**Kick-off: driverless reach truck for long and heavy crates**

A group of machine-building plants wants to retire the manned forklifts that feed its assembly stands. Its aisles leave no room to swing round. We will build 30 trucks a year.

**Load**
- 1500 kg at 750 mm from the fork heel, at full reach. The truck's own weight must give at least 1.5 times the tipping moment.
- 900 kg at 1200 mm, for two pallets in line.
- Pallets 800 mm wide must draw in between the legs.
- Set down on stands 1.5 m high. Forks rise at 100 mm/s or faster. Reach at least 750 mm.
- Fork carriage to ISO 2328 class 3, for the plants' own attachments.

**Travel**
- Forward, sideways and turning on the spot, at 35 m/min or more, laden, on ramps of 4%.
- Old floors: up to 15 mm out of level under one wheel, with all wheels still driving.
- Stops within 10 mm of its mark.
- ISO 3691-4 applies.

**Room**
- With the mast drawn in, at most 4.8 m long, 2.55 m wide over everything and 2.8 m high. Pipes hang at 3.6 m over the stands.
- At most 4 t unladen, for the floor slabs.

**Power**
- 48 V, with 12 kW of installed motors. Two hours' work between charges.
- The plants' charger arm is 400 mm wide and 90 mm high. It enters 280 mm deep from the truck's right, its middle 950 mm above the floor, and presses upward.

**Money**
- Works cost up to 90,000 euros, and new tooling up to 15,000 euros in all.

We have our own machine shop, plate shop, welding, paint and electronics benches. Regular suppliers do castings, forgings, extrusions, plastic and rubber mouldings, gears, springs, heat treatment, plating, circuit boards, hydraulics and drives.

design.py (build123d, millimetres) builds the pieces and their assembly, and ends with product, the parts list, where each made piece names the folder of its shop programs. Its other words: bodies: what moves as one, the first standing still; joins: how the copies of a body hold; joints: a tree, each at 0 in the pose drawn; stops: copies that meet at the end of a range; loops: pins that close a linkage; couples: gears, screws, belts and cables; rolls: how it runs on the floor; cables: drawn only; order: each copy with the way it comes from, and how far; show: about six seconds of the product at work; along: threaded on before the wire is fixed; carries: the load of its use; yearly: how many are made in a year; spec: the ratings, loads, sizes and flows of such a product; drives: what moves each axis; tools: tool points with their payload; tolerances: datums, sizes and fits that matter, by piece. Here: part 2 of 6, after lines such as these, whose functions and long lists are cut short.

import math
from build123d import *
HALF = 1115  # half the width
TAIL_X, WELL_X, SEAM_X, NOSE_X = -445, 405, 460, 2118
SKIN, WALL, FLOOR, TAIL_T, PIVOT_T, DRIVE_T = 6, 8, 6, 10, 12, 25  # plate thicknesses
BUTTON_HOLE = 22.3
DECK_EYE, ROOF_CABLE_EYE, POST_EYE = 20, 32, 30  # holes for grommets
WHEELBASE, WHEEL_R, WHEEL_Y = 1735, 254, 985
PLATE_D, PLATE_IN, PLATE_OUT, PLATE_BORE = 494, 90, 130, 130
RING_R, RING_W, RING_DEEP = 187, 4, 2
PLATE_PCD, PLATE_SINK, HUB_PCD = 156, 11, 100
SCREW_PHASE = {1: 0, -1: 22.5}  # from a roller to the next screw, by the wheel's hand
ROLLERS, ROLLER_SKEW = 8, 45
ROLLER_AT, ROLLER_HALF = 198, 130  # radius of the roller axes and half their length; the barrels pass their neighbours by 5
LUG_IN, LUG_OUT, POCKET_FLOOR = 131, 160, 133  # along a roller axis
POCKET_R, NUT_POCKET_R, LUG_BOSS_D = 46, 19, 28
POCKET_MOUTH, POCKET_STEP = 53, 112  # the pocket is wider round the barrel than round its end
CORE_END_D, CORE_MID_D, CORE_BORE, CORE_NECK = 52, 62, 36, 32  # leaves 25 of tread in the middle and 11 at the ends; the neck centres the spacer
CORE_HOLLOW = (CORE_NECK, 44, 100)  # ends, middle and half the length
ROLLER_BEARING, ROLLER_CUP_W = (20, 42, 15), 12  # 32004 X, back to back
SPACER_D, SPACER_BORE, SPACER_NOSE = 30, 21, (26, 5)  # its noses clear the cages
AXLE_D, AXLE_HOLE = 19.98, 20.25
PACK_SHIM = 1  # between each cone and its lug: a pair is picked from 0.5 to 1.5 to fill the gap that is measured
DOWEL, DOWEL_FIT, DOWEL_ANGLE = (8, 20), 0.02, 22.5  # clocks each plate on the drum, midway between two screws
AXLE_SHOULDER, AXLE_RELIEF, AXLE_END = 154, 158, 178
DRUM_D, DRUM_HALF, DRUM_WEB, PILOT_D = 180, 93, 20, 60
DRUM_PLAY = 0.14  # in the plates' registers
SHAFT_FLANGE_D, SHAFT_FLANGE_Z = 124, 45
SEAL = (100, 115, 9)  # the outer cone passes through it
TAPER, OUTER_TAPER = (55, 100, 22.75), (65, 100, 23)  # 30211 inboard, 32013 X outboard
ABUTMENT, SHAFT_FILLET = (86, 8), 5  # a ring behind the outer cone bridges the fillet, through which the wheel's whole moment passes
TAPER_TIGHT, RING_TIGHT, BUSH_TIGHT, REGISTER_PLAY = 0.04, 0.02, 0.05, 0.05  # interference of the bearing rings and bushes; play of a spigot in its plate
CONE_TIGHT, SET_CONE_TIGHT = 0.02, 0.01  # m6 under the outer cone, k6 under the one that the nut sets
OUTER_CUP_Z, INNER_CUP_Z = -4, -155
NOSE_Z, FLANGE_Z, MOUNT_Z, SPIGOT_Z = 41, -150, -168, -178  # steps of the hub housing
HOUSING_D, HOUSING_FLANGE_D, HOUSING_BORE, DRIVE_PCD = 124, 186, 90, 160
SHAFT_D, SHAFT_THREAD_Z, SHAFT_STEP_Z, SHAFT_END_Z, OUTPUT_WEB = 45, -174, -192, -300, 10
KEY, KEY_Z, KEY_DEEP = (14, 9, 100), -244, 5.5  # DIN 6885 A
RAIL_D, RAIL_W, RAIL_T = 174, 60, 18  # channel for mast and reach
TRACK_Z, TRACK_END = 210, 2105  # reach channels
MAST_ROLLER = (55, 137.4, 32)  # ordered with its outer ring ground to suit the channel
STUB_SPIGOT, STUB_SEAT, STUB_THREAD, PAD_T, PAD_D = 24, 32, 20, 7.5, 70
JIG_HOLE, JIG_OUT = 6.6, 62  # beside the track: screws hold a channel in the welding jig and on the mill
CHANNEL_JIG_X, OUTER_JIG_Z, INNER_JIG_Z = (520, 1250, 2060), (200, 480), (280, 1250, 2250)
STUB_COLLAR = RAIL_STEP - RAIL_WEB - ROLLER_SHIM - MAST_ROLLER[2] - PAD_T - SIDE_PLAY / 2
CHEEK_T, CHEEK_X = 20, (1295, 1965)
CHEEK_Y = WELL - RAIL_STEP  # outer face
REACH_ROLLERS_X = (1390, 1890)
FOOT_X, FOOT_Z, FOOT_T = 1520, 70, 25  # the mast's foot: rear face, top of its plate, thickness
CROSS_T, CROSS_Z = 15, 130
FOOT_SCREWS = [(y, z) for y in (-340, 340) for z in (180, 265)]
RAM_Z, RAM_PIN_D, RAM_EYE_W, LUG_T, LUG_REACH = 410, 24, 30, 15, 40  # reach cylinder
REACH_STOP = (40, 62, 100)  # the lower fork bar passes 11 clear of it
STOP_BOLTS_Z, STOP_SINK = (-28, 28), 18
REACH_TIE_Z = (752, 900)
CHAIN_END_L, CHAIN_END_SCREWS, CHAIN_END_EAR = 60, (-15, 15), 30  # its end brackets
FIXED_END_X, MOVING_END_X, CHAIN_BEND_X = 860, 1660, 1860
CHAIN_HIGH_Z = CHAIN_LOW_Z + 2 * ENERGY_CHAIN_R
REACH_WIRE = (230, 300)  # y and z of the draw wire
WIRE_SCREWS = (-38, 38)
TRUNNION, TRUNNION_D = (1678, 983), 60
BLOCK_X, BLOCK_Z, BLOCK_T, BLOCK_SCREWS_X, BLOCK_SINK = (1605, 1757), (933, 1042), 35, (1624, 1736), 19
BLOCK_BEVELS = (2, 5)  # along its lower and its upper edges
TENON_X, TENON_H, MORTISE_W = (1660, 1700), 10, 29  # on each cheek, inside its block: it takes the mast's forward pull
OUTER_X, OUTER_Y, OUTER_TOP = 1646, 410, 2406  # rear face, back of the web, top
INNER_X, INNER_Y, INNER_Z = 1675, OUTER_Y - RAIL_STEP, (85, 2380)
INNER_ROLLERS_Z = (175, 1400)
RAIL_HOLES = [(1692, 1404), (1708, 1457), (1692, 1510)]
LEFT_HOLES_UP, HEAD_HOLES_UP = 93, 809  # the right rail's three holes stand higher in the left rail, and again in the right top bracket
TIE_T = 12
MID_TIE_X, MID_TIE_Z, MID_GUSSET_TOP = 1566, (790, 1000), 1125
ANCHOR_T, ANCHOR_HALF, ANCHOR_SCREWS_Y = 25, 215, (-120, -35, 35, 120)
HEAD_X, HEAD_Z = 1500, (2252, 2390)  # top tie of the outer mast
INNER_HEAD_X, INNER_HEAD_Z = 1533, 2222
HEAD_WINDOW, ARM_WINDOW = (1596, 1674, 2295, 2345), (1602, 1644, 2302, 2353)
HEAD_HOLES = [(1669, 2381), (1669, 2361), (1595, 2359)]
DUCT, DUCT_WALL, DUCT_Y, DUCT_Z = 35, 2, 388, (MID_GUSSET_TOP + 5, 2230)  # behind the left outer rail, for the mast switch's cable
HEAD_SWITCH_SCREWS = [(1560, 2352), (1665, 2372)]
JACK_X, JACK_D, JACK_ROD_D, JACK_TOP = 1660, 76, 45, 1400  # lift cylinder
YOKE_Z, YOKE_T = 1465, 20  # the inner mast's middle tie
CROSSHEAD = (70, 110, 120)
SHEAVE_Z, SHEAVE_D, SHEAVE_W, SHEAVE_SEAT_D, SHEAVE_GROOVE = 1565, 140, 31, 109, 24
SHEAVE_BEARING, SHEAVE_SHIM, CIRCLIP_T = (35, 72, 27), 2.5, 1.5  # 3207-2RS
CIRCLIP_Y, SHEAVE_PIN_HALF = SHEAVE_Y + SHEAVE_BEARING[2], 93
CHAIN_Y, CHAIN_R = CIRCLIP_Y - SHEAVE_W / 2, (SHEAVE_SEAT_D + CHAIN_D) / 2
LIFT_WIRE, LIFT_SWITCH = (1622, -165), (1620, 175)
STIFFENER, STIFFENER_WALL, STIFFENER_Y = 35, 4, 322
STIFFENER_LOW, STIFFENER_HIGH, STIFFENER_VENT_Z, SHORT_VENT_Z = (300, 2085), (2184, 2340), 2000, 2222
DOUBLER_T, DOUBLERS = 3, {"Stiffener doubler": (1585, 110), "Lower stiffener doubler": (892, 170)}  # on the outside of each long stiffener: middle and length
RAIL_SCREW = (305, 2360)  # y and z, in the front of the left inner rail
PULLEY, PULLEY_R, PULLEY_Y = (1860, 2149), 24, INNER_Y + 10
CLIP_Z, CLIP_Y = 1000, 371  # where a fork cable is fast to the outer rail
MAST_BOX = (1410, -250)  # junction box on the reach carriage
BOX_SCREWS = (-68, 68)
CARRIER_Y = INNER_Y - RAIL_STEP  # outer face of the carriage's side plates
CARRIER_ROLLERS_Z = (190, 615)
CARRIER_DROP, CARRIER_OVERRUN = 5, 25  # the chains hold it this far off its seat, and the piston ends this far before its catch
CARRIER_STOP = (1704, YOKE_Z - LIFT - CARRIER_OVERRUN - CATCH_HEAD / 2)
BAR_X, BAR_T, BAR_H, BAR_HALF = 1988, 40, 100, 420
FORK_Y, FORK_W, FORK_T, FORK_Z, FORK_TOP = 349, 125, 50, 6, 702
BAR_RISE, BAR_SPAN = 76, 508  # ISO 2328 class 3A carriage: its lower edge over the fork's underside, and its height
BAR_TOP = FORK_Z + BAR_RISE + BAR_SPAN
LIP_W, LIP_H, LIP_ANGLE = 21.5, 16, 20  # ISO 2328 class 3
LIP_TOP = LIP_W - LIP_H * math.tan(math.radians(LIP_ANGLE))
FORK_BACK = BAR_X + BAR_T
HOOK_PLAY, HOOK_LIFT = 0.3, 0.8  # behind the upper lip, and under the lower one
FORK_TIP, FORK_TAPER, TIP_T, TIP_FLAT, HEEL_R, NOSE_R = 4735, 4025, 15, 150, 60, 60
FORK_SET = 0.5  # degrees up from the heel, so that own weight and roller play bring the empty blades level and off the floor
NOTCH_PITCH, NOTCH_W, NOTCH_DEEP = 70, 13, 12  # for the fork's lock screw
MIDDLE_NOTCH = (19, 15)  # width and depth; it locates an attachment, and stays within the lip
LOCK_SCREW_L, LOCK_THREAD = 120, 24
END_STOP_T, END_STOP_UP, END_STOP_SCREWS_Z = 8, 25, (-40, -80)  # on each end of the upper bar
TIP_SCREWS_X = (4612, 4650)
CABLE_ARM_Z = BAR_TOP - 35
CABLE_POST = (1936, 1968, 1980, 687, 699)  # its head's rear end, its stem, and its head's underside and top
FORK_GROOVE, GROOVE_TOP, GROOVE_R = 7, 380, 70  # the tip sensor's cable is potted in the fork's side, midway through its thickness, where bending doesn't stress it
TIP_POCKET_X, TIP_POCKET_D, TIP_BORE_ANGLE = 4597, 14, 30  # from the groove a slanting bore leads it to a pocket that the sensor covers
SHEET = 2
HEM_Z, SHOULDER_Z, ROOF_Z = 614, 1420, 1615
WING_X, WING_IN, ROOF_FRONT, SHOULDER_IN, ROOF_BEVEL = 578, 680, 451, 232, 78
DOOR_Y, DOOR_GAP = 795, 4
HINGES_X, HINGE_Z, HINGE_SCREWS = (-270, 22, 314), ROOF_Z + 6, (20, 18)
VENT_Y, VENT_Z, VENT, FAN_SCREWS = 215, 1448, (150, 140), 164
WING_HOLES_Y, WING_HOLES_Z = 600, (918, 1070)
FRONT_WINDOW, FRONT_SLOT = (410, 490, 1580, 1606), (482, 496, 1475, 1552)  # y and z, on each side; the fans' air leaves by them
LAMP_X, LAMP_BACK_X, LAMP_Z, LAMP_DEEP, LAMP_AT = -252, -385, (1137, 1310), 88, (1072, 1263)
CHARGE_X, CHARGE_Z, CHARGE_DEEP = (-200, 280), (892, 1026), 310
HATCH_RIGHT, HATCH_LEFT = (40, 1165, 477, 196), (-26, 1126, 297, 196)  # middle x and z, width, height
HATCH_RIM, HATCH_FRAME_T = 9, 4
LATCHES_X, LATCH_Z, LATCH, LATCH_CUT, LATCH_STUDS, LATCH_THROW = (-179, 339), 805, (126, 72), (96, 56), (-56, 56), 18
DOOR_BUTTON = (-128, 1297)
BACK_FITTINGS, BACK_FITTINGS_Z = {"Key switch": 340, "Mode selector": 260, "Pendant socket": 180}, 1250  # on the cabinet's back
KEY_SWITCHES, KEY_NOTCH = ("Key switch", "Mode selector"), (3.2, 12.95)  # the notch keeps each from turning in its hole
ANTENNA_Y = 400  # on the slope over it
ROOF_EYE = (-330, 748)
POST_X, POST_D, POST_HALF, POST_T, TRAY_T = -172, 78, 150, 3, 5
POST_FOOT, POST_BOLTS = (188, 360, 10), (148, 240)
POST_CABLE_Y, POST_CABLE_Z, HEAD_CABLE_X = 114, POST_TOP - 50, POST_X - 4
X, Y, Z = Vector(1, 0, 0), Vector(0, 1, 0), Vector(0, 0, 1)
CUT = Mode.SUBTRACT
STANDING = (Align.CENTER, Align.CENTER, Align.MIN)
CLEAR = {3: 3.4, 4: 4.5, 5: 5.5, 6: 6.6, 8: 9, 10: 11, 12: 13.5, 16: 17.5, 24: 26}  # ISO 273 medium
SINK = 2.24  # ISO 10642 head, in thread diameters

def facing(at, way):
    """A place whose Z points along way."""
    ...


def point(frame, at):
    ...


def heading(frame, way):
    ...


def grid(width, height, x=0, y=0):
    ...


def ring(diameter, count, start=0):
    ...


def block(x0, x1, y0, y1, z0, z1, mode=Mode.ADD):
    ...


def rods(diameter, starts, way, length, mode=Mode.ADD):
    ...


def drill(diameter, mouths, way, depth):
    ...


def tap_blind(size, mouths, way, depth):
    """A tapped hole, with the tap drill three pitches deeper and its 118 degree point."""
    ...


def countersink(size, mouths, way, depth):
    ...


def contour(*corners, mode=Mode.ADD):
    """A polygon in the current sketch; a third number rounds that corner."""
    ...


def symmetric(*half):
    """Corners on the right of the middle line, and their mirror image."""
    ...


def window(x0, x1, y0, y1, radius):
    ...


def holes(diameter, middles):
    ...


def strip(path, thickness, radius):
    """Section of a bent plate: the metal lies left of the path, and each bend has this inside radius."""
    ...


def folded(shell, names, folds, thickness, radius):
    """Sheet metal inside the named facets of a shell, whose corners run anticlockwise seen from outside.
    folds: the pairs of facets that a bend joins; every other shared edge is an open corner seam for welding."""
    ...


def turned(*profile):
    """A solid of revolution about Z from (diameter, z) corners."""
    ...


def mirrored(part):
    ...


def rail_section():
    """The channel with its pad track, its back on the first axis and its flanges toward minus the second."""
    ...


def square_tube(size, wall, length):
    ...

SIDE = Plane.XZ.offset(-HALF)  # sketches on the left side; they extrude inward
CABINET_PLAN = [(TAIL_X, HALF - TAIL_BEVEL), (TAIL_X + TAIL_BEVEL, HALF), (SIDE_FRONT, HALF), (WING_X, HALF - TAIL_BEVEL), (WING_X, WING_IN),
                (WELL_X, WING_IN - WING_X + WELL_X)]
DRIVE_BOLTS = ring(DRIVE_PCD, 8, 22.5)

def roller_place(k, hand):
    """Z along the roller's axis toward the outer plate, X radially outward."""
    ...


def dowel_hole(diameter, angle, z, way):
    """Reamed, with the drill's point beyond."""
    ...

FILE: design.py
def wheel_plate(hand):
    with BuildPart() as plate:
        turned((PLATE_BORE, DRUM_HALF), (DRUM_D, DRUM_HALF), (DRUM_D, PLATE_IN), (PLATE_D, PLATE_IN), (PLATE_D, PLATE_OUT), (PLATE_BORE, PLATE_OUT))
        with BuildSketch(Plane.XY.offset(PLATE_OUT)):
            Circle(RING_R + RING_W / 2)
            Circle(RING_R - RING_W / 2, mode=CUT)
        extrude(amount=-RING_DEEP, mode=CUT)
        with Locations((0, 0, PLATE_OUT)), PolarLocations(PLATE_PCD / 2, 8, SCREW_PHASE[hand]):
            CounterBoreHole(CLEAR[10] / 2, 9, PLATE_SINK, PLATE_OUT - PLATE_IN)
        dowel_hole(DOWEL[0] + DOWEL_FIT, SCREW_PHASE[hand] + DOWEL_ANGLE, DRUM_HALF, Z)
        with BuildPart(mode=Mode.PRIVATE) as seat:  # room for one roller's end, its axle and its nut
            for radius, floor in ((POCKET_R, POCKET_FLOOR), (POCKET_MOUTH, POCKET_STEP)):
                with BuildSketch(Plane.XY.offset(floor)):
                    with Locations((radius, 0)):
                        SlotCenterToCenter(2 * radius, 2 * radius)
                extrude(amount=-50)
            drill(LUG_BOSS_D, [(0, 0, LUG_IN)], Z, POCKET_FLOOR - LUG_IN)
            rods(AXLE_HOLE, [(0, 0, 100)], Z, 80)
            rods(2 * NUT_POCKET_R, [(0, 0, LUG_OUT)], Z, 50)
        with Locations(*[roller_place(k, hand) for k in range(ROLLERS)]):
            add(seat.part, mode=CUT)
    return plate.part


def make_mecanum_wheel_plate_left_hand():
    return wheel_plate(1)


def make_mecanum_wheel_plate_right_hand():
    return wheel_plate(-1)


def make_wheel_drum():
    web, outside = DRUM_HALF - DRUM_WEB, DRUM_D - DRUM_PLAY
    with BuildPart() as drum:
        turned((PILOT_D, DRUM_HALF), (outside - 2, DRUM_HALF), (outside, DRUM_HALF - 1), (outside, 1 - DRUM_HALF), (outside - 2, -DRUM_HALF),
               (PLATE_BORE + 2, -DRUM_HALF), (PLATE_BORE, 1 - DRUM_HALF), (PLATE_BORE, web), (PILOT_D + 2, web), (PILOT_D, web + 1))
        drill(CLEAR[12], [(x, y, web) for x, y in ring(HUB_PCD, 8)], Z, DRUM_WEB)
        for end in (-1, 1):
            tap_blind(10, [(x, y, end * DRUM_HALF) for x, y in ring(PLATE_PCD, 8)], Z * -end, 22)
            dowel_hole(DOWEL[0] - DOWEL_FIT, DOWEL_ANGLE, end * DRUM_HALF, Z * -end)
    return drum.part


def tread_outline():
    """(radius, z) of a roller whose envelope is the wheel's circle."""
    skew, points = math.radians(ROLLER_SKEW), []
    for degrees in range(-24, 25, 4):
        turn = math.radians(degrees)
        along = ROLLER_AT * math.cos(skew) ** 2 / math.sin(skew) * math.tan(turn) + WHEEL_R * math.sin(skew) * math.sin(turn)
        points.append((math.hypot(math.cos(skew) * math.tan(turn), 1) * (WHEEL_R * math.cos(turn) - ROLLER_AT), along))
    return points


def barrel(end_d, middle_d, half, dome=0):
    with BuildPart() as solid:
        with BuildSketch(Plane.XZ):
            with BuildLine():
                ThreePointArc((end_d / 2, -half), (middle_d / 2, 0), (end_d / 2, half))
                Polyline((end_d / 2, half), (0, half + dome), (0, -half - dome), (end_d / 2, -half))
            make_face()
        revolve(axis=Axis.Z)
    return solid.part


def tread_barrel():
    points = tread_outline()
    with BuildPart() as solid:
        with BuildSketch(Plane.XZ):
            with BuildLine():
                Spline(*points)
                Polyline(points[-1], (0, points[-1][1]), (0, points[0][1]), points[0])
            make_face()
            Rectangle(2 * WHEEL_R, 2 * ROLLER_HALF, mode=Mode.INTERSECT)
        revolve(axis=Axis.Z)
    return solid.part


ROLLER_SEAT, ROLLER_SEAT_Z = ROLLER_BEARING[1] - RING_TIGHT, LUG_IN - PACK_SHIM - ROLLER_BEARING[2]
CORE_RECESS_Z = ROLLER_SEAT_Z - 4  # room for the cage
SPACER_END = [(SPACER_NOSE[0], ROLLER_SEAT_Z), (SPACER_NOSE[0], ROLLER_SEAT_Z - SPACER_NOSE[1]), (SPACER_D, ROLLER_SEAT_Z - SPACER_NOSE[1] - 2)]


def make_mecanum_roller_core():
    with BuildPart() as core:
        add(barrel(CORE_END_D, CORE_MID_D, ROLLER_HALF))
        add(barrel(*CORE_HOLLOW), mode=CUT)
        drill(CORE_NECK, [(0, 0, -ROLLER_HALF)], Z, 2 * ROLLER_HALF)
        for end in (-1, 1):
            drill(CORE_BORE, [(0, 0, end * CORE_RECESS_Z)], Z * end, ROLLER_BEARING[2])
            drill(ROLLER_SEAT, [(0, 0, end * ROLLER_SEAT_Z)], Z * end, ROLLER_BEARING[2])
        chamfer([e for e in core.edges().filter_by(GeomType.CIRCLE) if abs(e.radius - ROLLER_SEAT / 2) < 0.01 and abs(e.arc_center.Z) > ROLLER_HALF - 0.01], 0.5)
    return core.part


def make_mecanum_roller_tread():
    """Polyurethane of 92 Shore A. Laden, a front tread bears 7 to 8 MPa and sinks 2.6, with the mast out 8 to 10 MPa and 3.1; plates and nuts stand 7 off the floor."""
    with BuildPart() as tread:
        add(tread_barrel())
        add(barrel(CORE_END_D, CORE_MID_D, ROLLER_HALF), mode=CUT)
    return tread.part


def make_mecanum_roller_spacer():
    """Lies between the cones. The nuts shorten it by 0.09, and it is faced to leave the pair 0.05 of end play then."""
    end = [(SPACER_BORE, ROLLER_SEAT_Z), *SPACER_END]
    with BuildPart() as spacer:
        turned(*end, *[(d, -z) for d, z in reversed(end)])
    return spacer.part


def make_mecanum_roller_axle():
    d = AXLE_D
    end = [(0, AXLE_END), (13, AXLE_END), (16, AXLE_END - 1.5), (16, AXLE_RELIEF), (13, AXLE_RELIEF), (13, AXLE_SHOULDER), (d - 1, AXLE_SHOULDER),
           (d, AXLE_SHOULDER - 0.5)]
    with BuildPart() as axle:
        turned(*end, *[(d, -z) for d, z in reversed(end)])
    return axle.part


CONE_SEAT, SET_CONE_SEAT, CUP_SEAT = OUTER_TAPER[0] + CONE_TIGHT, TAPER[0] + SET_CONE_TIGHT, TAPER[1] - TAPER_TIGHT
OUTER_CONE_Z, INNER_CONE_Z = OUTER_CUP_Z + OUTER_TAPER[2], INNER_CUP_Z - TAPER[2]
SHAFT_SHOULDER_Z = OUTER_CONE_Z + ABUTMENT[1]
SHAFT_PILOT, SHAFT_SEAT = PILOT_D - REGISTER_PLAY, SHAFT_D - 0.02
SHAFT_OUTBOARD = [(SHAFT_PILOT - 2, DRUM_HALF), (SHAFT_PILOT, DRUM_HALF - 1), (SHAFT_PILOT, DRUM_HALF - DRUM_WEB), (SHAFT_FLANGE_D - 2, DRUM_HALF - DRUM_WEB),
                  (SHAFT_FLANGE_D, DRUM_HALF - DRUM_WEB - 1)]
SHAFT_TAPER = [(SET_CONE_SEAT, INNER_CUP_Z + 6), (OUTER_TAPER[0] - 1, OUTER_CUP_Z - 3), (CONE_SEAT, OUTER_CUP_Z)]  # it thickens as the moment grows
SHAFT_INBOARD = [(SHAFT_SEAT - 2, SHAFT_END_Z), (SHAFT_SEAT, SHAFT_END_Z + 1), (SHAFT_SEAT, SHAFT_STEP_Z), (TAPER[0] - 3, SHAFT_STEP_Z), (TAPER[0], SHAFT_STEP_Z + 1.5),
                 (TAPER[0], SHAFT_THREAD_Z), (SET_CONE_SEAT, SHAFT_THREAD_Z), *SHAFT_TAPER, (CONE_SEAT, SHAFT_SHOULDER_Z), (SEAL[0] - 4, SHAFT_SHOULDER_Z),
                 (SEAL[0], SHAFT_SHOULDER_Z + 4), (SEAL[0], SHAFT_FLANGE_Z), (SHAFT_FLANGE_D, SHAFT_FLANGE_Z)]
RELIEF_W, SHAFT_RELIEFS = 3, [(52, SHAFT_THREAD_Z), (SEAL[0] - 0.6, SHAFT_FLANGE_Z)]  # root and shoulder: for the thread, and for the grinding wheel


def make_hub_shaft():
    with BuildPart() as shaft:
        turned((0, DRUM_HALF), *SHAFT_OUTBOARD, *reversed(SHAFT_INBOARD), (0, SHAFT_END_Z))
        fillet(shaft.edges().filter_by_position(Axis.Z, SHAFT_SHOULDER_Z, SHAFT_SHOULDER_Z).filter_by(GeomType.CIRCLE).sort_by(SortBy.RADIUS)[0], SHAFT_FILLET)
        for root, shoulder in SHAFT_RELIEFS:
            with BuildSketch(Plane.XY.offset(shoulder)):
                Circle(root / 2 + 2)
                Circle(root / 2, mode=CUT)
            extrude(amount=-RELIEF_W, mode=CUT)
        tap_blind(12, [(x, y, DRUM_HALF - DRUM_WEB) for x, y in ring(HUB_PCD, 8)], -Z, 18)
        tap_blind(12, [(0, 0, SHAFT_END_Z)], Z, 24)
        with BuildSketch(Plane((SHAFT_D / 2 - KEY_DEEP, 0, KEY_Z), x_dir=Z, z_dir=X)):
            SlotOverall(KEY[2], KEY[0])
        extrude(amount=KEY[1], mode=CUT)
    return shaft.part


ABUTMENT_BORE = OUTER_TAPER[0] + 0.1
ABUTMENT_INSIDE = [(ABUTMENT_BORE + 2 * SHAFT_FILLET, ABUTMENT[1]), (ABUTMENT_BORE, ABUTMENT[1] - SHAFT_FILLET), (ABUTMENT_BORE, 0)]


def make_abutment_ring():
    outside, wide = ABUTMENT
    with BuildPart() as abutment:
        turned(*ABUTMENT_INSIDE, (outside - 4, 0), (outside, 2), (outside, wide))
    return abutment.part


HOUSING_NOSE = [(HOUSING_D - 2, NOSE_Z), (HOUSING_D, NOSE_Z - 1), (HOUSING_D, FLANGE_Z), (HOUSING_FLANGE_D - 2, FLANGE_Z), (HOUSING_FLANGE_D, FLANGE_Z - 1)]
SPIGOT_D, SEAL_Z = HOUSING_D - REGISTER_PLAY, NOSE_Z - SEAL[2]
HOUSING_SPIGOT = [(SPIGOT_D - 2, SPIGOT_Z), (SPIGOT_D, SPIGOT_Z + 1), (SPIGOT_D, MOUNT_Z), (HOUSING_FLANGE_D - 2, MOUNT_Z), (HOUSING_FLANGE_D, MOUNT_Z + 1)]
HOUSING_OUTER_SEAT = [(SEAL[1] + 1, NOSE_Z), (SEAL[1], NOSE_Z - 1), (SEAL[1], SEAL_Z), (SEAL[0] + 6, SEAL_Z), (SEAL[0] + 6, OUTER_CONE_Z + 2),
                      (CUP_SEAT, OUTER_CONE_Z - 3), (CUP_SEAT, OUTER_CUP_Z), (HOUSING_BORE, OUTER_CUP_Z)]
HOUSING_INNER_SEAT = [(CUP_SEAT + 2, SPIGOT_Z), (CUP_SEAT, SPIGOT_Z + 2), (CUP_SEAT, INNER_CUP_Z), (HOUSING_BORE, INNER_CUP_Z)]


def make_hub_housing():
    with BuildPart() as housing:
        turned(*HOUSING_NOSE, *reversed(HOUSING_SPIGOT), *HOUSING_INNER_SEAT, *reversed(HOUSING_OUTER_SEAT))
        drill(CLEAR[12], [(x, y, MOUNT_Z) for x, y in DRIVE_BOLTS], Z, FLANGE_Z - MOUNT_Z)
    return housing.part


# ---------------------------------------------------------------- reach carriage
CHEEK_IN = CHEEK_Y - CHEEK_T
STUB_HOLE = STUB_SPIGOT + 0.2
REACH_FLOOR_T = 8


def make_reach_cheek():
    tail, toe = CHEEK_X
    tenon = [(TENON_X[1], BLOCK_Z[0]), (TENON_X[1], BLOCK_Z[0] + TENON_H, 2), (TENON_X[0], BLOCK_Z[0] + TENON_H, 2), (TENON_X[0], BLOCK_Z[0])]
    with BuildPart() as cheek:
        with BuildSketch(Plane.XZ):
            contour((tail, CROSS_Z - 10, 10), (toe, CROSS_Z - 10, 10), (toe, 290, 20), (BLOCK_X[1], 385, 60), (BLOCK_X[1], BLOCK_Z[0]), *tenon,
                    (BLOCK_X[0] - 1, BLOCK_Z[0]), (BLOCK_X[0] - 1, 988), (1564, 988, 5), (FOOT_X, REACH_TIE_Z[1], 10), (FOOT_X, REACH_TIE_Z[0], 4), (1540, REACH_TIE_Z[0]),
                    (1540, 400, 30), (1480, 335, 60), (tail, 335, 10))
            holes(6, [(MOVING_END_X + x, CHAIN_HIGH_Z - CHAIN_END_EAR) for x in CHAIN_END_SCREWS])
            holes(STUB_HOLE, [(x, TRACK_Z) for x in REACH_ROLLERS_X])
            window(1560, 1720, 185, 290, 45)
        extrude(amount=CHEEK_T / 2, both=True)
        tap_blind(12, [(x, 0, BLOCK_Z[0]) for x in BLOCK_SCREWS_X], -Z, 24)
    return cheek.part


def make_reach_cross_plate():
    with BuildPart() as plate:
        with BuildSketch(Plane.YZ):
            contour(*symmetric((CHEEK_IN, CROSS_Z), (CHEEK_IN, 335), (160, 335, 60), (60, RAM_Z + 50, 20)))
            holes(CLEAR[12], FOOT_SCREWS)
            holes(6, [REACH_WIRE])
        extrude(amount=-CROSS_T)
    return plate.part


def make_reach_tie():
    with BuildPart() as tie:
        with BuildSketch(Plane.YZ):
            contour(*symmetric((CHEEK_IN, REACH_TIE_Z[0]), (CHEEK_IN, REACH_TIE_Z[1])))
        extrude(amount=TIE_T)
    return tie.part


def make_reach_floor():
    with BuildPart() as plate:
        with BuildSketch():
            rear, front = CHEEK_X[0] + 25, FOOT_X - CROSS_T
            contour((rear, -CHEEK_IN), (front, -CHEEK_IN), (front, CHEEK_IN), (rear, CHEEK_IN))
            holes(5, [(MAST_BOX[0], MAST_BOX[1] + y) for y in BOX_SCREWS])
        extrude(amount=REACH_FLOOR_T)
    return plate.part


def make_reach_stop():
    wide, deep, high = REACH_STOP
    with BuildPart() as stop:
        block(-wide / 2, wide / 2, -deep, 0, -high / 2, high / 2)
        drill(CLEAR[12], [(0, 0, z) for z in STOP_BOLTS_Z], -Y, deep)
        drill(20, [(0, -deep, z) for z in STOP_BOLTS_Z], Y, STOP_SINK)
    return stop.part


def make_trunnion_block():
    with BuildPart() as bearing:
        block(*BLOCK_X, 0, BLOCK_T, *BLOCK_Z)
        for z, bevel in zip(BLOCK_Z, BLOCK_BEVELS):
            chamfer(bearing.edges().filter_by(Axis.X).filter_by_position(Axis.Z, z, z), bevel)
        drill(TRUNNION_D, [(TRUNNION[0], 0, TRUNNION[1])], Y, BLOCK_T)
        with Locations(*[(x, BLOCK_T / 2, BLOCK_Z[1]) for x in BLOCK_SCREWS_X]):
            CounterBoreHole(CLEAR[12] / 2, 10, BLOCK_SINK, BLOCK_Z[1] - BLOCK_Z[0])
        with BuildSketch(Plane.XY.offset(BLOCK_Z[0])):  # the mortise bears on the tenon's rear face
            with Locations((sum(TENON_X) / 2 + 0.5, BLOCK_T / 2)):
                RectangleRounded(TENON_X[1] - TENON_X[0] + 1, MORTISE_W, 4)
        extrude(amount=TENON_H + 1, mode=CUT)
    return bearing.part


STUB_END, STUB_D = STUB_COLLAR + STUB_SEAT, MAST_ROLLER[0] - 0.03  # the rollers slide off, to change their shims
STUB_OUTSIDE = [(STUB_D - 2, STUB_END), (STUB_D, STUB_END - 1), (STUB_D, STUB_COLLAR), (PAD_D - 2, STUB_COLLAR), (PAD_D, STUB_COLLAR - 1), (PAD_D, 0)]
SPIGOT = [(STUB_SPIGOT, 0), (STUB_SPIGOT, -7), (STUB_SPIGOT - 2, -8)]


def make_roller_stub():
    with BuildPart() as stub:
        turned((0, STUB_END), *STUB_OUTSIDE, *SPIGOT, (0, SPIGOT[-1][1]))
        tap_blind(10, [(0, 0, STUB_END)], -Z, STUB_THREAD)
    return stub.part


def make_thrust_pad():
    """Holds a roller on its stub and bears sideways on the web of the channel."""
    with BuildPart() as pad:
        turned((CLEAR[10], 0), (PAD_D, 0), (PAD_D, PAD_T - 1.5), (PAD_D - 3, PAD_T), (SINK * 10 + 1, PAD_T), (CLEAR[10], PAD_T - (SINK * 10 + 1 - CLEAR[10]) / 2))
    return pad.part


# ---------------------------------------------------------------- outer mast
TRUNNION_COLLAR = CHEEK_Y - CHEEK_T / 2 - BLOCK_T / 2 - OUTER_Y
TRUNNION_OUTSIDE = [(TRUNNION_D - 2.1, TRUNNION_COLLAR + BLOCK_T), (TRUNNION_D - 0.1, TRUNNION_COLLAR + BLOCK_T - 1), (TRUNNION_D - 0.1, TRUNNION_COLLAR),
                    (64, TRUNNION_COLLAR), (64, 0)]
ANCHOR_X, ANCHOR_Z = MID_TIE_X + TIE_T, MID_TIE_Z[1] - ANCHOR_T / 2
FOOT_TIE_TOP = 300


def outer_rail(holes_up):
    with BuildPart() as rail:
        with BuildSketch(Plane((OUTER_X, OUTER_Y, FOOT_Z))):
            rail_section()
        extrude(amount=OUTER_TOP - FOOT_Z)
        drill(9, [(x, OUTER_Y, z + holes_up) for x, z in RAIL_HOLES], -Y, RAIL_T)
        drill(14, [(TRUNNION[0] - 5, OUTER_Y, 1416)], -Y, RAIL_T)  # for greasing the track
        drill(STUB_HOLE, [(TRUNNION[0], OUTER_Y, TRUNNION[1])], -Y, RAIL_T)
        drill(5, [(OUTER_X + RAIL_D, CLIP_Y, CLIP_Z)], -X, RAIL_T)
        drill(JIG_HOLE, [(OUTER_X + RAIL_D / 2 + side * JIG_OUT, OUTER_Y, z) for z in OUTER_JIG_Z for side in (-1, 1)], -Y, RAIL_T)
    return rail.part


def make_outer_rail_left():
    return outer_rail(LEFT_HOLES_UP)


def make_outer_rail_right():
    return mirrored(outer_rail(0))


def make_trunnion():
    with BuildPart() as trunnion:
        turned((0, TRUNNION_OUTSIDE[0][1]), *TRUNNION_OUTSIDE, *SPIGOT, (0, SPIGOT[-1][1]))
    return trunnion.part


def make_mast_foot():
    with BuildPart() as foot:
        with BuildSketch():
            front = OUTER_X + RAIL_D
            contour((FOOT_X, -OUTER_Y), (front, -OUTER_Y), (front, -300), (1750, -220, 40), (1750, 220, 40), (front, 300), (front, OUTER_Y), (FOOT_X, OUTER_Y))
        extrude(amount=-FOOT_T)
        countersink(12, [(JACK_X, 0, -FOOT_T)], Z, FOOT_T)
    return foot.part


def make_foot_tie():
    with BuildPart() as tie:
        with BuildSketch(Plane.YZ):
            contour(*symmetric((OUTER_Y, FOOT_Z), (OUTER_Y, FOOT_TIE_TOP)))
            holes(12, FOOT_SCREWS)
        extrude(amount=TIE_T)
    return tie.part


def make_foot_gusset():
    with BuildPart() as gusset:
        with BuildSketch(Plane.XZ):
            contour((FOOT_X + TIE_T, FOOT_Z), (OUTER_X, FOOT_Z), (OUTER_X, FOOT_TIE_TOP + 40), (FOOT_X + TIE_T, FOOT_TIE_TOP))
        extrude(amount=TIE_T / 2, both=True)
    return gusset.part


def make_middle_tie():
    with BuildPart() as tie:
        with BuildSketch(Plane.YZ):
            contour(*symmetric((OUTER_Y, MID_TIE_Z[0]), (OUTER_Y, MID_TIE_Z[1] - 15), (ANCHOR_HALF + 60, MID_TIE_Z[1] - 15), (ANCHOR_HALF + 20, MID_TIE_Z[1] + 10, 20)))
            holes(CLEAR[12], [(y, ANCHOR_Z) for y in ANCHOR_SCREWS_Y])
        extrude(amount=TIE_T)
    return tie.part


def make_middle_gusset():
    with BuildPart() as gusset:
        with BuildSketch(Plane.XZ):
            contour((ANCHOR_X, MID_TIE_Z[0]), (OUTER_X, MID_TIE_Z[0] - 40), (OUTER_X, MID_GUSSET_TOP), (ANCHOR_X, MID_TIE_Z[1] + 10, 20))
        extrude(amount=TIE_T / 2, both=True)
    return gusset.part


def make_anchor_plate():
    """Takes the dead ends of the chains and steadies the lift cylinder."""
    with BuildPart() as plate:
        with BuildSketch():
            contour((ANCHOR_X, -ANCHOR_HALF), (JACK_X, -ANCHOR_HALF, 12), (JACK_X, ANCHOR_HALF, 12), (ANCHOR_X, ANCHOR_HALF))
            holes(JACK_D + 1, [(JACK_X, 0)])
            holes(CLEAR[16], [(JACK_X - CHAIN_R, side * CHAIN_Y) for side in (-1, 1)])
            holes(18.5, [LIFT_SWITCH])
            holes(5, [(LIFT_WIRE[0], LIFT_WIRE[1] + y) for y in WIRE_SCREWS])
        extrude(amount=ANCHOR_T / 2, both=True)
        tap_blind(12, [(ANCHOR_X, y, 0) for y in ANCHOR_SCREWS_Y], X, 22)
    return plate.part


def top_bracket(hole_sets):
    low, top = HEAD_Z
    with BuildPart() as bracket:
        with BuildSketch(Plane.XZ):
            contour((HEAD_X, low), (1520, 2240), (1718, 2175, 20), (1778, 2175, 4), (1778, top, 4), (1628, top, 4), (1628, top - 20), (1537, top - 20),
                    (1537, top, 4), (HEAD_X, top))
            window(*HEAD_WINDOW, 16)
            for diameter, spots in hole_sets.items():
                holes(diameter, spots)
        extrude(amount=TIE_T / 2, both=True)
    return bracket.part


def make_top_bracket_left():
    return top_bracket({5: HEAD_SWITCH_SCREWS})


def make_top_bracket_right():
    return top_bracket({9: [(x, z + HEAD_HOLES_UP) for x, z in RAIL_HOLES], 6: HEAD_HOLES})


def make_cable_duct():
    return square_tube(DUCT, DUCT_WALL, DUCT_Z[1] - DUCT_Z[0])


def make_top_tie():
    with BuildPart() as tie:
        with BuildSketch(Plane.YZ):
            contour(*symmetric((OUTER_Y, HEAD_Z[0]), (OUTER_Y, HEAD_Z[1])))
        extrude(amount=TIE_T)
    return tie.part


# ---------------------------------------------------------------- inner mast
INNER_FRONT = INNER_X + RAIL_D
YOKE_TOP = YOKE_Z + YOKE_T


def inner_rail():
    with BuildPart() as rail:
        with BuildSketch(Plane((INNER_X, INNER_Y, INNER_Z[0]))):
            rail_section()
        extrude(amount=INNER_Z[1] - INNER_Z[0])
        drill(STUB_HOLE, [(OUTER_X + RAIL_D / 2, INNER_Y, z) for z in INNER_ROLLERS_Z], -Y, RAIL_T)
        drill(JIG_HOLE, [(INNER_X + RAIL_D / 2 - JIG_OUT, INNER_Y, z) for z in INNER_JIG_Z], -Y, RAIL_T)
    return rail.part


def make_inner_rail_left():
    with BuildPart() as rail:
        add(inner_rail())
        drill(8, [(INNER_FRONT, *RAIL_SCREW)], -X, RAIL_T)
    return rail.part


def make_inner_rail_right():
    return mirrored(inner_rail())


def make_inner_foot():
    with BuildPart() as foot:
        with BuildSketch():
            half = [(1790, 180, 40), (INNER_FRONT, 250), (INNER_FRONT, INNER_Y), (INNER_X, INNER_Y), (1600, 230, 20), (1600, 140, 10), (1704, 110, 15)]
            contour(*half, *[(x, -y, *radius) for x, y, *radius in reversed(half)])
        extrude(amount=INNER_Z[0] - FOOT_Z)
    return foot.part


def make_inner_yoke():
    with BuildPart() as yoke:
        with BuildSketch():
            half = [(1698, 215), (1713, 230), (1713, 253, 3), (INNER_X, 253), (INNER_X, INNER_Y), (1640, INNER_Y, 10), (1610, 260, 30)]
            contour(*half, *[(x, -y, *radius) for x, y, *radius in reversed(half)])
            holes(CLEAR[24], [(JACK_X, 0)])
            holes(6, [LIFT_WIRE])
        extrude(amount=YOKE_T)
    return yoke.part


def make_inner_arm():
    rear = INNER_HEAD_X + TIE_T
    with BuildPart() as arm:
        with BuildSketch(Plane.XZ):
            contour((rear, INNER_HEAD_Z - 5), (INNER_X, 2185), (INNER_X, INNER_Z[1]), (rear, INNER_Z[1]))
            window(*ARM_WINDOW, 8)
        extrude(amount=TIE_T / 2, both=True)
    return arm.part


def make_inner_tie():
    with BuildPart() as tie:
        with BuildSketch(Plane.YZ):
            contour(*symmetric((INNER_Y, INNER_HEAD_Z - 5), (INNER_Y, INNER_Z[1])))
        extrude(amount=TIE_T)
    return tie.part


def make_long_stiffener():
    with BuildPart() as tube:
        add(square_tube(STIFFENER, STIFFENER_WALL, STIFFENER_LOW[1] - STIFFENER_LOW[0]))
        drill(10, [(0, STIFFENER / 2, STIFFENER_VENT_Z - STIFFENER_LOW[0])], -Y, STIFFENER_WALL)
    return tube.part


def make_short_stiffener():
    with BuildPart() as tube:
        add(square_tube(STIFFENER, STIFFENER_WALL, STIFFENER_HIGH[1] - STIFFENER_HIGH[0]))
        drill(10, [(0, STIFFENER / 2, SHORT_VENT_Z - STIFFENER_HIGH[0])], -Y, STIFFENER)
    return tube.part


def doubler_plate(piece):
    with BuildPart() as doubler:
        with BuildSketch(Plane.XZ):
            RectangleRounded(STIFFENER, DOUBLERS[piece][1], 3)
        extrude(amount=DOUBLER_T / 2, both=True)
    return doubler.part


def make_stiffener_doubler():
    return doubler_plate("Stiffener doubler")


def make_lower_stiffener_doubler():
    return doubler_plate("Lower stiffener doubler")

def make_pulley_lug():
    with BuildPart() as lug:
        with BuildSketch(Plane.XZ):
            contour((INNER_FRONT - PULLEY[0], -28), (15, -14, 10), (15, 14, 10), (INNER_FRONT - PULLEY[0], 28))
            holes(6, [(0, 0)])
        extrude(amount=TIE_T / 2, both=True)
    return lug.part


def make_crosshead():
    deep, wide, high = CROSSHEAD
    with BuildPart() as head:
        Box(deep, wide, high, align=STANDING)
        drill(SHEAVE_BEARING[0], [(0, -wide / 2, SHEAVE_Z - YOKE_TOP)], Y, wide)
        chamfer(head.edges().filter_by(GeomType.CIRCLE), 1)
        tap_blind(24, [(0, 0, 0)], Z, 40)
    return head.part


CIRCLIP_GROOVE = (33, 1.6)  # DIN 471


def make_sheave_pin():
    d, (root, wide) = SHEAVE_BEARING[0] - 0.02, CIRCLIP_GROOVE
    end = [(0, SHEAVE_PIN_HALF), (d - 2, SHEAVE_PIN_HALF), (d, SHEAVE_PIN_HALF - 1), (d, CIRCLIP_Y + wide), (root, CIRCLIP_Y + wide), (root, CIRCLIP_Y), (d, CIRCLIP_Y)]
    with BuildPart() as pin:
        turned(*end, *[(d, -z) for d, z in reversed(end)])
    return pin.part


SHEAVE_BORE = SHEAVE_BEARING[1] - RING_TIGHT
SHEAVE_INSIDE = [(SHEAVE_BORE + 1, 0), (SHEAVE_BORE, 0.5), (SHEAVE_BORE, SHEAVE_BEARING[2]), (65, SHEAVE_BEARING[2]), (65, SHEAVE_W)]


def make_chain_sheave():
    """Its lip lies between the bearing and the crosshead, so it can't walk off."""
    flange = (SHEAVE_W - SHEAVE_GROOVE) / 2
    with BuildPart() as sheave:
        turned(*SHEAVE_INSIDE, (SHEAVE_D, SHEAVE_W), (SHEAVE_D, SHEAVE_W - flange), (SHEAVE_SEAT_D, SHEAVE_W - flange), (SHEAVE_SEAT_D, flange), (SHEAVE_D, flange),
               (SHEAVE_D, 0))
    return sheave.part


# ---------------------------------------------------------------- fork carriage and forks
CARRIER_IN = CARRIER_Y - CHEEK_T
BAR_LOW = BAR_TOP - BAR_SPAN
FORK_NOTCHES = [side * (FORK_Y - k * NOTCH_PITCH) for side in (-1, 1) for k in range(4)]
LOCK_X = FORK_BACK - 9


def make_carriage_cheek():
    low = INNER_Z[0] + CARRIER_DROP
    with BuildPart() as cheek:
        with BuildSketch(Plane.XZ):
            contour((1682, low, 10), (1930, low, 20), (BAR_X, BAR_LOW + LIP_H + 5), (BAR_X, BAR_TOP - LIP_H - 5), (1975, BAR_TOP - LIP_H), (1975, 640, 20),
                    (1885, 775, 10), (1840, 775, 10), (1682, 680, 30), (1682, 560, 20), (1790, 480, 40), (1790, 320, 40), (1682, 260, 20))
            holes(STUB_HOLE, [(INNER_X + RAIL_D / 2, z) for z in CARRIER_ROLLERS_Z])
            holes(16, [CARRIER_STOP])
        extrude(amount=CHEEK_T / 2, both=True)
    return cheek.part


def make_carriage_bar():
    """Its lip points up; the lower bar is the same, turned over."""
    with BuildPart() as bar:
        with BuildSketch(Plane.XZ):
            contour((0, -BAR_H), (BAR_T, -BAR_H), (BAR_T, 0), (BAR_T - LIP_TOP, 0), (BAR_T - LIP_W, -LIP_H), (0, -LIP_H))
        extrude(amount=BAR_HALF, both=True)
        with Locations(*[(BAR_T / 2, y, 0) for y in FORK_NOTCHES]):
            Box(BAR_T, NOTCH_W, 2 * NOTCH_DEEP, mode=CUT)
        block(0, BAR_T, -MIDDLE_NOTCH[0] / 2, MIDDLE_NOTCH[0] / 2, -MIDDLE_NOTCH[1], MIDDLE_NOTCH[1], CUT)
        for side in (-1, 1):
            tap_blind(10, [(BAR_T / 2, side * BAR_HALF, z) for z in END_STOP_SCREWS_Z], Y * -side, 22)
    return bar.part


def make_fork_end_stop():
    """Keeps an unlocked fork from sliding off the bar."""
    with BuildPart() as stop:
        with BuildSketch():
            with Locations((0, (END_STOP_UP - BAR_H) / 2)):
                RectangleRounded(BAR_T, BAR_H + END_STOP_UP, 4)
        extrude(amount=END_STOP_T)
        countersink(10, [(0, z, END_STOP_T) for z in END_STOP_SCREWS_Z], -Z, END_STOP_T)
    return stop.part


def make_chain_bar():
    with BuildPart() as bar:
        with BuildSketch():
            half = [(1850, CARRIER_IN), (1720, CARRIER_IN), (1720, 215), (1702, 190)]
            contour(*half, *[(x, -y) for x, y in reversed(half)])
            holes(CLEAR[16], [(JACK_X + CHAIN_R, side * CHAIN_Y) for side in (-1, 1)])
        extrude(amount=ANCHOR_T)
    return bar.part


def make_cable_arm():
    eye = PULLEY[0] + PULLEY_R
    with BuildPart() as arm:
        with BuildSketch():
            contour((eye - 10, -8, 6), (BAR_X, -20), (BAR_X, 20), (eye - 10, 8, 6))
            holes(7, [(eye, 0)])
        extrude(amount=WALL)
    return arm.part


def make_cable_post():
    """The spare loop of a fork's cable is tied to it."""
    rear, stem, front, under, top = CABLE_POST
    with BuildPart() as post:
        with BuildSketch(Plane.XZ):
            contour((stem, CABLE_ARM_Z + WALL), (front, CABLE_ARM_Z + WALL), (front, top, 3), (rear, top, 3), (rear, under, 3), (stem, under, 3))
        extrude(amount=WALL / 2, both=True)
    return post.part


FORK_FACE, FORK_DECK = FORK_BACK + FORK_T, FORK_Z + FORK_T
BLADE = Pos(FORK_FACE, 0, FORK_DECK) * Rot(0, -FORK_SET, 0) * Pos(-FORK_FACE, 0, 0)  # z = 0 on the blade's top


def on_blade(x, below=0):
    at = point(BLADE, (x, 0, -below))
    return at.X, at.Z


TIP_BORE_X = TIP_POCKET_X - (FORK_W - FORK_GROOVE) / 2 / math.tan(math.radians(TIP_BORE_ANGLE))  # where the bore leaves the groove
GROOVE_RUN = [(FORK_BACK + FORK_T / 2, FORK_T / 2), (FORK_TAPER, FORK_T / 2), (TIP_BORE_X - 25, TIP_T / 2), (TIP_BORE_X, TIP_T / 2)]  # x, and depth under the blade's top


def make_fork():
    """Bought: an ISO 2330 fork arm with ISO 2328 class 3A hooks, grooved on both sides so that it serves left or right."""
    hook, lip, under, flat_x, half = BAR_X - 5, FORK_BACK - LIP_TOP, BAR_LOW - HOOK_LIFT, FORK_TIP - TIP_FLAT, FORK_W / 2
    drop = LIP_H - 2
    slope = drop * math.tan(math.radians(LIP_ANGLE))
    with BuildPart() as fork:
        with BuildSketch(Plane.XZ):
            contour((FORK_BACK, FORK_Z, 45), on_blade(FORK_TAPER, FORK_T), on_blade(flat_x, TIP_T), on_blade(FORK_TIP + 1, TIP_T), on_blade(FORK_TIP + 1),
                    (FORK_FACE, FORK_DECK, HEEL_R), (FORK_FACE, FORK_TOP, 10), (hook, FORK_TOP, 6), (hook, BAR_TOP - drop, 3), (lip - slope - HOOK_PLAY, BAR_TOP - drop),
                    (lip - HOOK_PLAY, BAR_TOP), (FORK_BACK, BAR_TOP), (FORK_BACK, under), (lip - 2, under), (lip - 2 - slope, under + drop), (hook + 8, under + drop, 3),
                    (hook + 8, BAR_LOW - 25, 10), (FORK_BACK, BAR_LOW - 28))
            holes(8, [(FORK_BACK - 1, BAR_TOP + 1), (lip + 0.5, BAR_TOP - 1.5), (FORK_BACK - 4, under)])  # reliefs for the edges of the bars
        extrude(amount=half, both=True)
        with BuildSketch():
            contour((hook, -half), (FORK_TIP, -half, NOSE_R), (FORK_TIP, half, NOSE_R), (hook, half))
        extrude(amount=FORK_TOP, mode=Mode.INTERSECT)
        drill(12, [(LOCK_X, 0, BAR_TOP)], Z, LOCK_THREAD)
        drill(CLEAR[12], [(LOCK_X, 0, BAR_TOP + LOCK_THREAD)], Z, FORK_TOP - BAR_TOP)
        edge = [on_blade(x, below + FORK_GROOVE / 2) for x, below in (*GROOVE_RUN[:-1], (TIP_BORE_X + 12, TIP_T / 2))]
        shank = GROOVE_RUN[0][0] - FORK_GROOVE / 2
        for side in (-1, 1):
            with BuildSketch(Plane.XZ.offset(side * half)):
                strip([(shank, GROOVE_TOP), (shank, edge[0][1]), *edge[1:]], FORK_GROOVE, GROOVE_R - FORK_GROOVE / 2)
            extrude(amount=-side * FORK_GROOVE, mode=CUT)
        with Locations(BLADE):
            for side in (-1, 1):
                drill(FORK_GROOVE - 0.5, [(TIP_POCKET_X, 0, -TIP_T / 2)], heading(Rot(0, 0, side * TIP_BORE_ANGLE), -X), FORK_W + FORK_GROOVE)
            drill(TIP_POCKET_D, [(TIP_POCKET_X, 0, -TIP_T)], Z, (TIP_T + FORK_GROOVE) / 2 + 0.5)
            drill(4, [(x, 0, 0) for x in TIP_SCREWS_X], -Z, TIP_T)
    return fork.part


# ---------------------------------------------------------------- cabinet
FIXED_Y, HUNG_Y = DOOR_Y - DOOR_GAP / 2, DOOR_Y + DOOR_GAP / 2
ROOF_UNDER, ROOF_REAR, ROOF_HALF = ROOF_Z - SHEET, TAIL_X + ROOF_BEVEL, HALF - SHOULDER_IN
POST_BOLT_SPOTS = grid(*POST_BOLTS, POST_X)
HINGE_SPOTS = [x + u * HINGE_SCREWS[1] for x in HINGES_X for u in (-1, 1)]


def at_height(z, *plan):
    return [(x, y, z) for x, y in plan]


def upright_facet(a, b):
    return [*at_height(HEM_Z, a, b), *at_height(SHOULDER_Z, b, a)]


def other_side(facet):
    return [(x, -y, z) for x, y, z in reversed(facet)]


def door_shell():
    """Outer facets of the left door."""
    rear, side_rear, side_front, front = CABINET_PLAN[:4]
    wing, back = (WING_X, HUNG_Y), (TAIL_X, HUNG_Y)
    e, a, b, c, d = at_height(SHOULDER_Z, rear, side_rear, side_front, front, wing)
    h, g, i, j = at_height(ROOF_Z, (ROOF_REAR, ROOF_HALF), (ROOF_FRONT, ROOF_HALF), (ROOF_FRONT, HUNG_Y), (ROOF_REAR, HUNG_Y))
    k, m = at_height(ROOF_Z - ROOF_BEVEL, back, (TAIL_X, ROOF_HALF))
    return {"side": upright_facet(side_front, side_rear), "front bevel": upright_facet(front, side_front), "front": upright_facet(wing, front),
            "rear bevel": upright_facet(side_rear, rear), "rear": [*at_height(HEM_Z, rear, back), k, m, e],
            "shoulder": [b, a, h, g], "top": [g, h, j, i], "front corner": [c, b, g], "front slope": [d, c, g, i], "rear corner": [a, e, m, h],
            "rear slope": [m, k, j, h]}


def cabinet_shell():
    """Outer facets of the fixed middle of the cabinet."""
    wing, knee, middle, back = (WING_X, FIXED_Y), CABINET_PLAN[4], CABINET_PLAN[5], (TAIL_X, FIXED_Y)
    d, c = at_height(SHOULDER_Z, wing, knee)
    j, i, g, m = at_height(ROOF_Z, (ROOF_REAR, FIXED_Y), (ROOF_FRONT, FIXED_Y), (ROOF_FRONT, WING_IN - WING_X + ROOF_FRONT), middle)
    (k,), (foot, heel) = at_height(ROOF_Z - ROOF_BEVEL, back), at_height(HEM_Z, middle, back)
    left = {"wing": upright_facet(knee, wing), "splay": [*at_height(HEM_Z, middle, knee), c, g, m], "slope": [c, d, i, g]}
    across = {"front": [foot, m], "roof": [m, g, i, j], "rear slope": [j, k], "rear": [k, heel]}
    return {**{"left " + name: facet for name, facet in left.items()}, **{"right " + name: other_side(facet) for name, facet in left.items()},
            **{name: [*half, *other_side(half)] for name, half in across.items()}}


def wing_holes(side):
    return [(WING_X - WING_IN + WING_HOLES_Y, side * WING_HOLES_Y, z) for z in WING_HOLES_Z]


def make_cabinet_front():
    chain = ["left wing", "left splay", "front", "right splay", "right wing"]
    with BuildPart() as front:
        folded(cabinet_shell(), chain, list(zip(chain, chain[1:])), SHEET, SHEET)
        with BuildSketch(Plane.YZ.offset(WELL_X)):
            with Locations((-VENT_Y, VENT_Z), (VENT_Y, VENT_Z)):
                RectangleRounded(*VENT, 5)
                with GridLocations(FAN_SCREWS, FAN_SCREWS, 2, 2):
                    Circle(CLEAR[4] / 2)
            for y0, y1, z0, z1 in (FRONT_WINDOW, FRONT_SLOT):
                with Locations(*[(side * (y0 + y1) / 2, (z0 + z1) / 2) for side in (-1, 1)]):
                    RectangleRounded(y1 - y0, z1 - z0, 3)
        extrude(amount=-SHEET, mode=CUT)
        for side in (-1, 1):
            with BuildSketch(Plane.XY.offset(SHOULDER_Z - 3)):  # reliefs at the ends of the bends, which the corner welds fill
                contour(*[(WING_X + x, side * (WING_IN + y)) for x, y in ((3, 3), (-7, 3), (3, -7))][::side])
            extrude(amount=12, mode=CUT)
            drill(CLEAR[8], wing_holes(side), Vector(-1, side, 0), 2 * SHEET)
    return front.part


def antenna_frame(side):
    return facing((TAIL_X + ROOF_BEVEL / 2, side * ANTENNA_Y, ROOF_Z - ROOF_BEVEL / 2), Z - X)


def make_cabinet_roof():
    folds = [("roof", "left slope"), ("roof", "right slope"), ("roof", "rear slope"), ("rear slope", "rear")]
    with BuildPart() as roof:
        folded(cabinet_shell(), ["roof", "left slope", "right slope", "rear slope", "rear"], folds, SHEET, SHEET)
        with BuildSketch(Plane.XY.offset(ROOF_Z)):
            with Locations(*POST_BOLT_SPOTS):
                Circle(CLEAR[8] / 2)
            with Locations((POST_X, POST_CABLE_Y)):
                Circle(ROOF_CABLE_EYE / 2)
            with Locations(*[(ROOF_EYE[0], side * ROOF_EYE[1]) for side in (-1, 1)]):
                Circle(CLEAR[24] / 2)
            with Locations(*[(x, side * (DOOR_Y - HINGE_SCREWS[0])) for x in HINGE_SPOTS for side in (-1, 1)]):
                Circle(CLEAR[6] / 2)
        extrude(amount=-SHEET, mode=CUT)
        drill(BUTTON_HOLE, [(TAIL_X, y, BACK_FITTINGS_Z) for y in BACK_FITTINGS.values()], X, SHEET)
        for y in [BACK_FITTINGS[piece] for piece in KEY_SWITCHES]:
            block(TAIL_X, TAIL_X + SHEET, y - KEY_NOTCH[0] / 2, y + KEY_NOTCH[0] / 2, BACK_FITTINGS_Z, BACK_FITTINGS_Z + KEY_NOTCH[1], CUT)
        with Locations(antenna_frame(1), antenna_frame(-1)):
            Cylinder(BUTTON_HOLE / 2, 4 * SHEET, mode=CUT)
    return roof.part


LAMP_EDGE_Y = HALF + LAMP_BACK_X - CABINET_PLAN[1][0]  # where the lamp pocket ends on the rear bevel


def door_wall(hatch, charging):
    chain = ["front", "front bevel", "side", "rear bevel", "rear"]
    with BuildPart() as wall:
        folded(door_shell(), chain, list(zip(chain, chain[1:])), SHEET, SHEET)
        with BuildSketch(SIDE):
            with Locations(hatch[:2]):
                RectangleRounded(*hatch[2:], 4)
            with Locations(DOOR_BUTTON):
                Circle(BUTTON_HOLE / 2)
            with Locations(*[(x, LATCH_Z) for x in LATCHES_X]):
                RectangleRounded(*LATCH_CUT, 3)
                with Locations(*[(x, 0) for x in LATCH_STUDS]):
                    Circle(CLEAR[5] / 2)
            if charging:
                contour((CHARGE_X[0], CHARGE_Z[0]), (CHARGE_X[1], CHARGE_Z[0]), (CHARGE_X[1], CHARGE_Z[1]), (CHARGE_X[0], CHARGE_Z[1]))
        extrude(amount=SHEET, mode=CUT)
        with BuildSketch(Plane.XY.offset(LAMP_Z[0])):  # the lamp's window runs round the corner
            contour((LAMP_X, HALF + 5), (LAMP_X, LAMP_EDGE_Y - 20), (LAMP_BACK_X + 20, LAMP_EDGE_Y - 20), (LAMP_BACK_X - 60, LAMP_EDGE_Y + 60))
        extrude(amount=LAMP_Z[1] - LAMP_Z[0], mode=CUT)
    return wall.part


def make_door_wall_left():
    return door_wall(HATCH_LEFT, False)


def make_door_wall_right():
    return mirrored(door_wall(HATCH_RIGHT, True))


def make_door_cap_left():
    folds = [("shoulder", "top"), ("shoulder", "front corner"), ("shoulder", "rear corner"), ("top", "front slope"), ("top", "rear slope")]
    with BuildPart() as cap:
        folded(door_shell(), ["shoulder", "top", "front corner", "rear corner", "front slope", "rear slope"], folds, SHEET, SHEET)
        with Locations(*[(x, ROOF_HALF - 0.5, ROOF_Z - SHEET / 2) for x in (ROOF_REAR + 0.5, ROOF_FRONT - 0.5)]):
            Sphere(5, mode=CUT)  # reliefs where three bends meet, which the corner welds fill
        drill(CLEAR[6], [(x, DOOR_Y + HINGE_SCREWS[0], ROOF_Z) for x in HINGE_SPOTS], -Z, SHEET)
    return cap.part


def make_door_cap_right():
    return mirrored(make_door_cap_left())


def make_hinge_bar():
    with BuildPart() as bar:
        with BuildSketch():
            RectangleRounded(HINGES_X[2] - HINGES_X[0] + 100, 30, 3)
            holes(6, [(x - HINGES_X[1], 0) for x in HINGE_SPOTS])
        extrude(amount=-SKIN)
    return bar.part


def hatch_screws(hatch):
    return [(i * (hatch[2] / 2 - HATCH_RIM), j * (hatch[3] / 2 - HATCH_RIM)) for i in (-1, 0, 1) for j in (-1, 1)]


def hatch_plate(hatch):
    with BuildPart() as plate:
        with BuildSketch():
            RectangleRounded(hatch[2] - 3, hatch[3] - 3, 3)
            holes(CLEAR[4], hatch_screws(hatch))
        extrude(amount=SHEET)
    return plate.part


def hatch_frame(hatch):
    with BuildPart() as frame:
        with BuildSketch():
            RectangleRounded(hatch[2] + 20, hatch[3] + 20, 5)
            RectangleRounded(hatch[2] - 4 * HATCH_RIM, hatch[3] - 4 * HATCH_RIM, 8, mode=CUT)
            holes(4, hatch_screws(hatch))
        extrude(amount=-HATCH_FRAME_T)
    return frame.part


def make_hatch_left():
    return hatch_plate(HATCH_LEFT)


def make_hatch_right():
    return hatch_plate(HATCH_RIGHT)


def make_hatch_frame_left():
    return hatch_frame(HATCH_LEFT)


def make_hatch_frame_right():
    return hatch_frame(HATCH_RIGHT)


DOOR_IN = HALF - SHEET
LAMP_REAR = LAMP_BACK_X + 1  # inner face of the pocket's rear wall
LAMP_REAR_Y = LAMP_EDGE_Y - SHEET * math.sqrt(2) - 1


def make_lamp_pocket_left():
    with BuildPart() as pocket:
        with BuildSketch():
            strip([(LAMP_X, DOOR_IN), (LAMP_X, HALF - LAMP_DEEP), (LAMP_REAR, HALF - LAMP_DEEP), (LAMP_REAR, LAMP_REAR_Y)], SHEET, SHEET)
        extrude(amount=(LAMP_Z[1] - LAMP_Z[0]) / 2, both=True)
        drill(BUTTON_HOLE, [(LAMP_X, LAMP_AT[0], LAMP_AT[1] - sum(LAMP_Z) / 2)], X, SHEET)
    return pocket.part


def make_lamp_pocket_right():
    return mirrored(make_lamp_pocket_left())
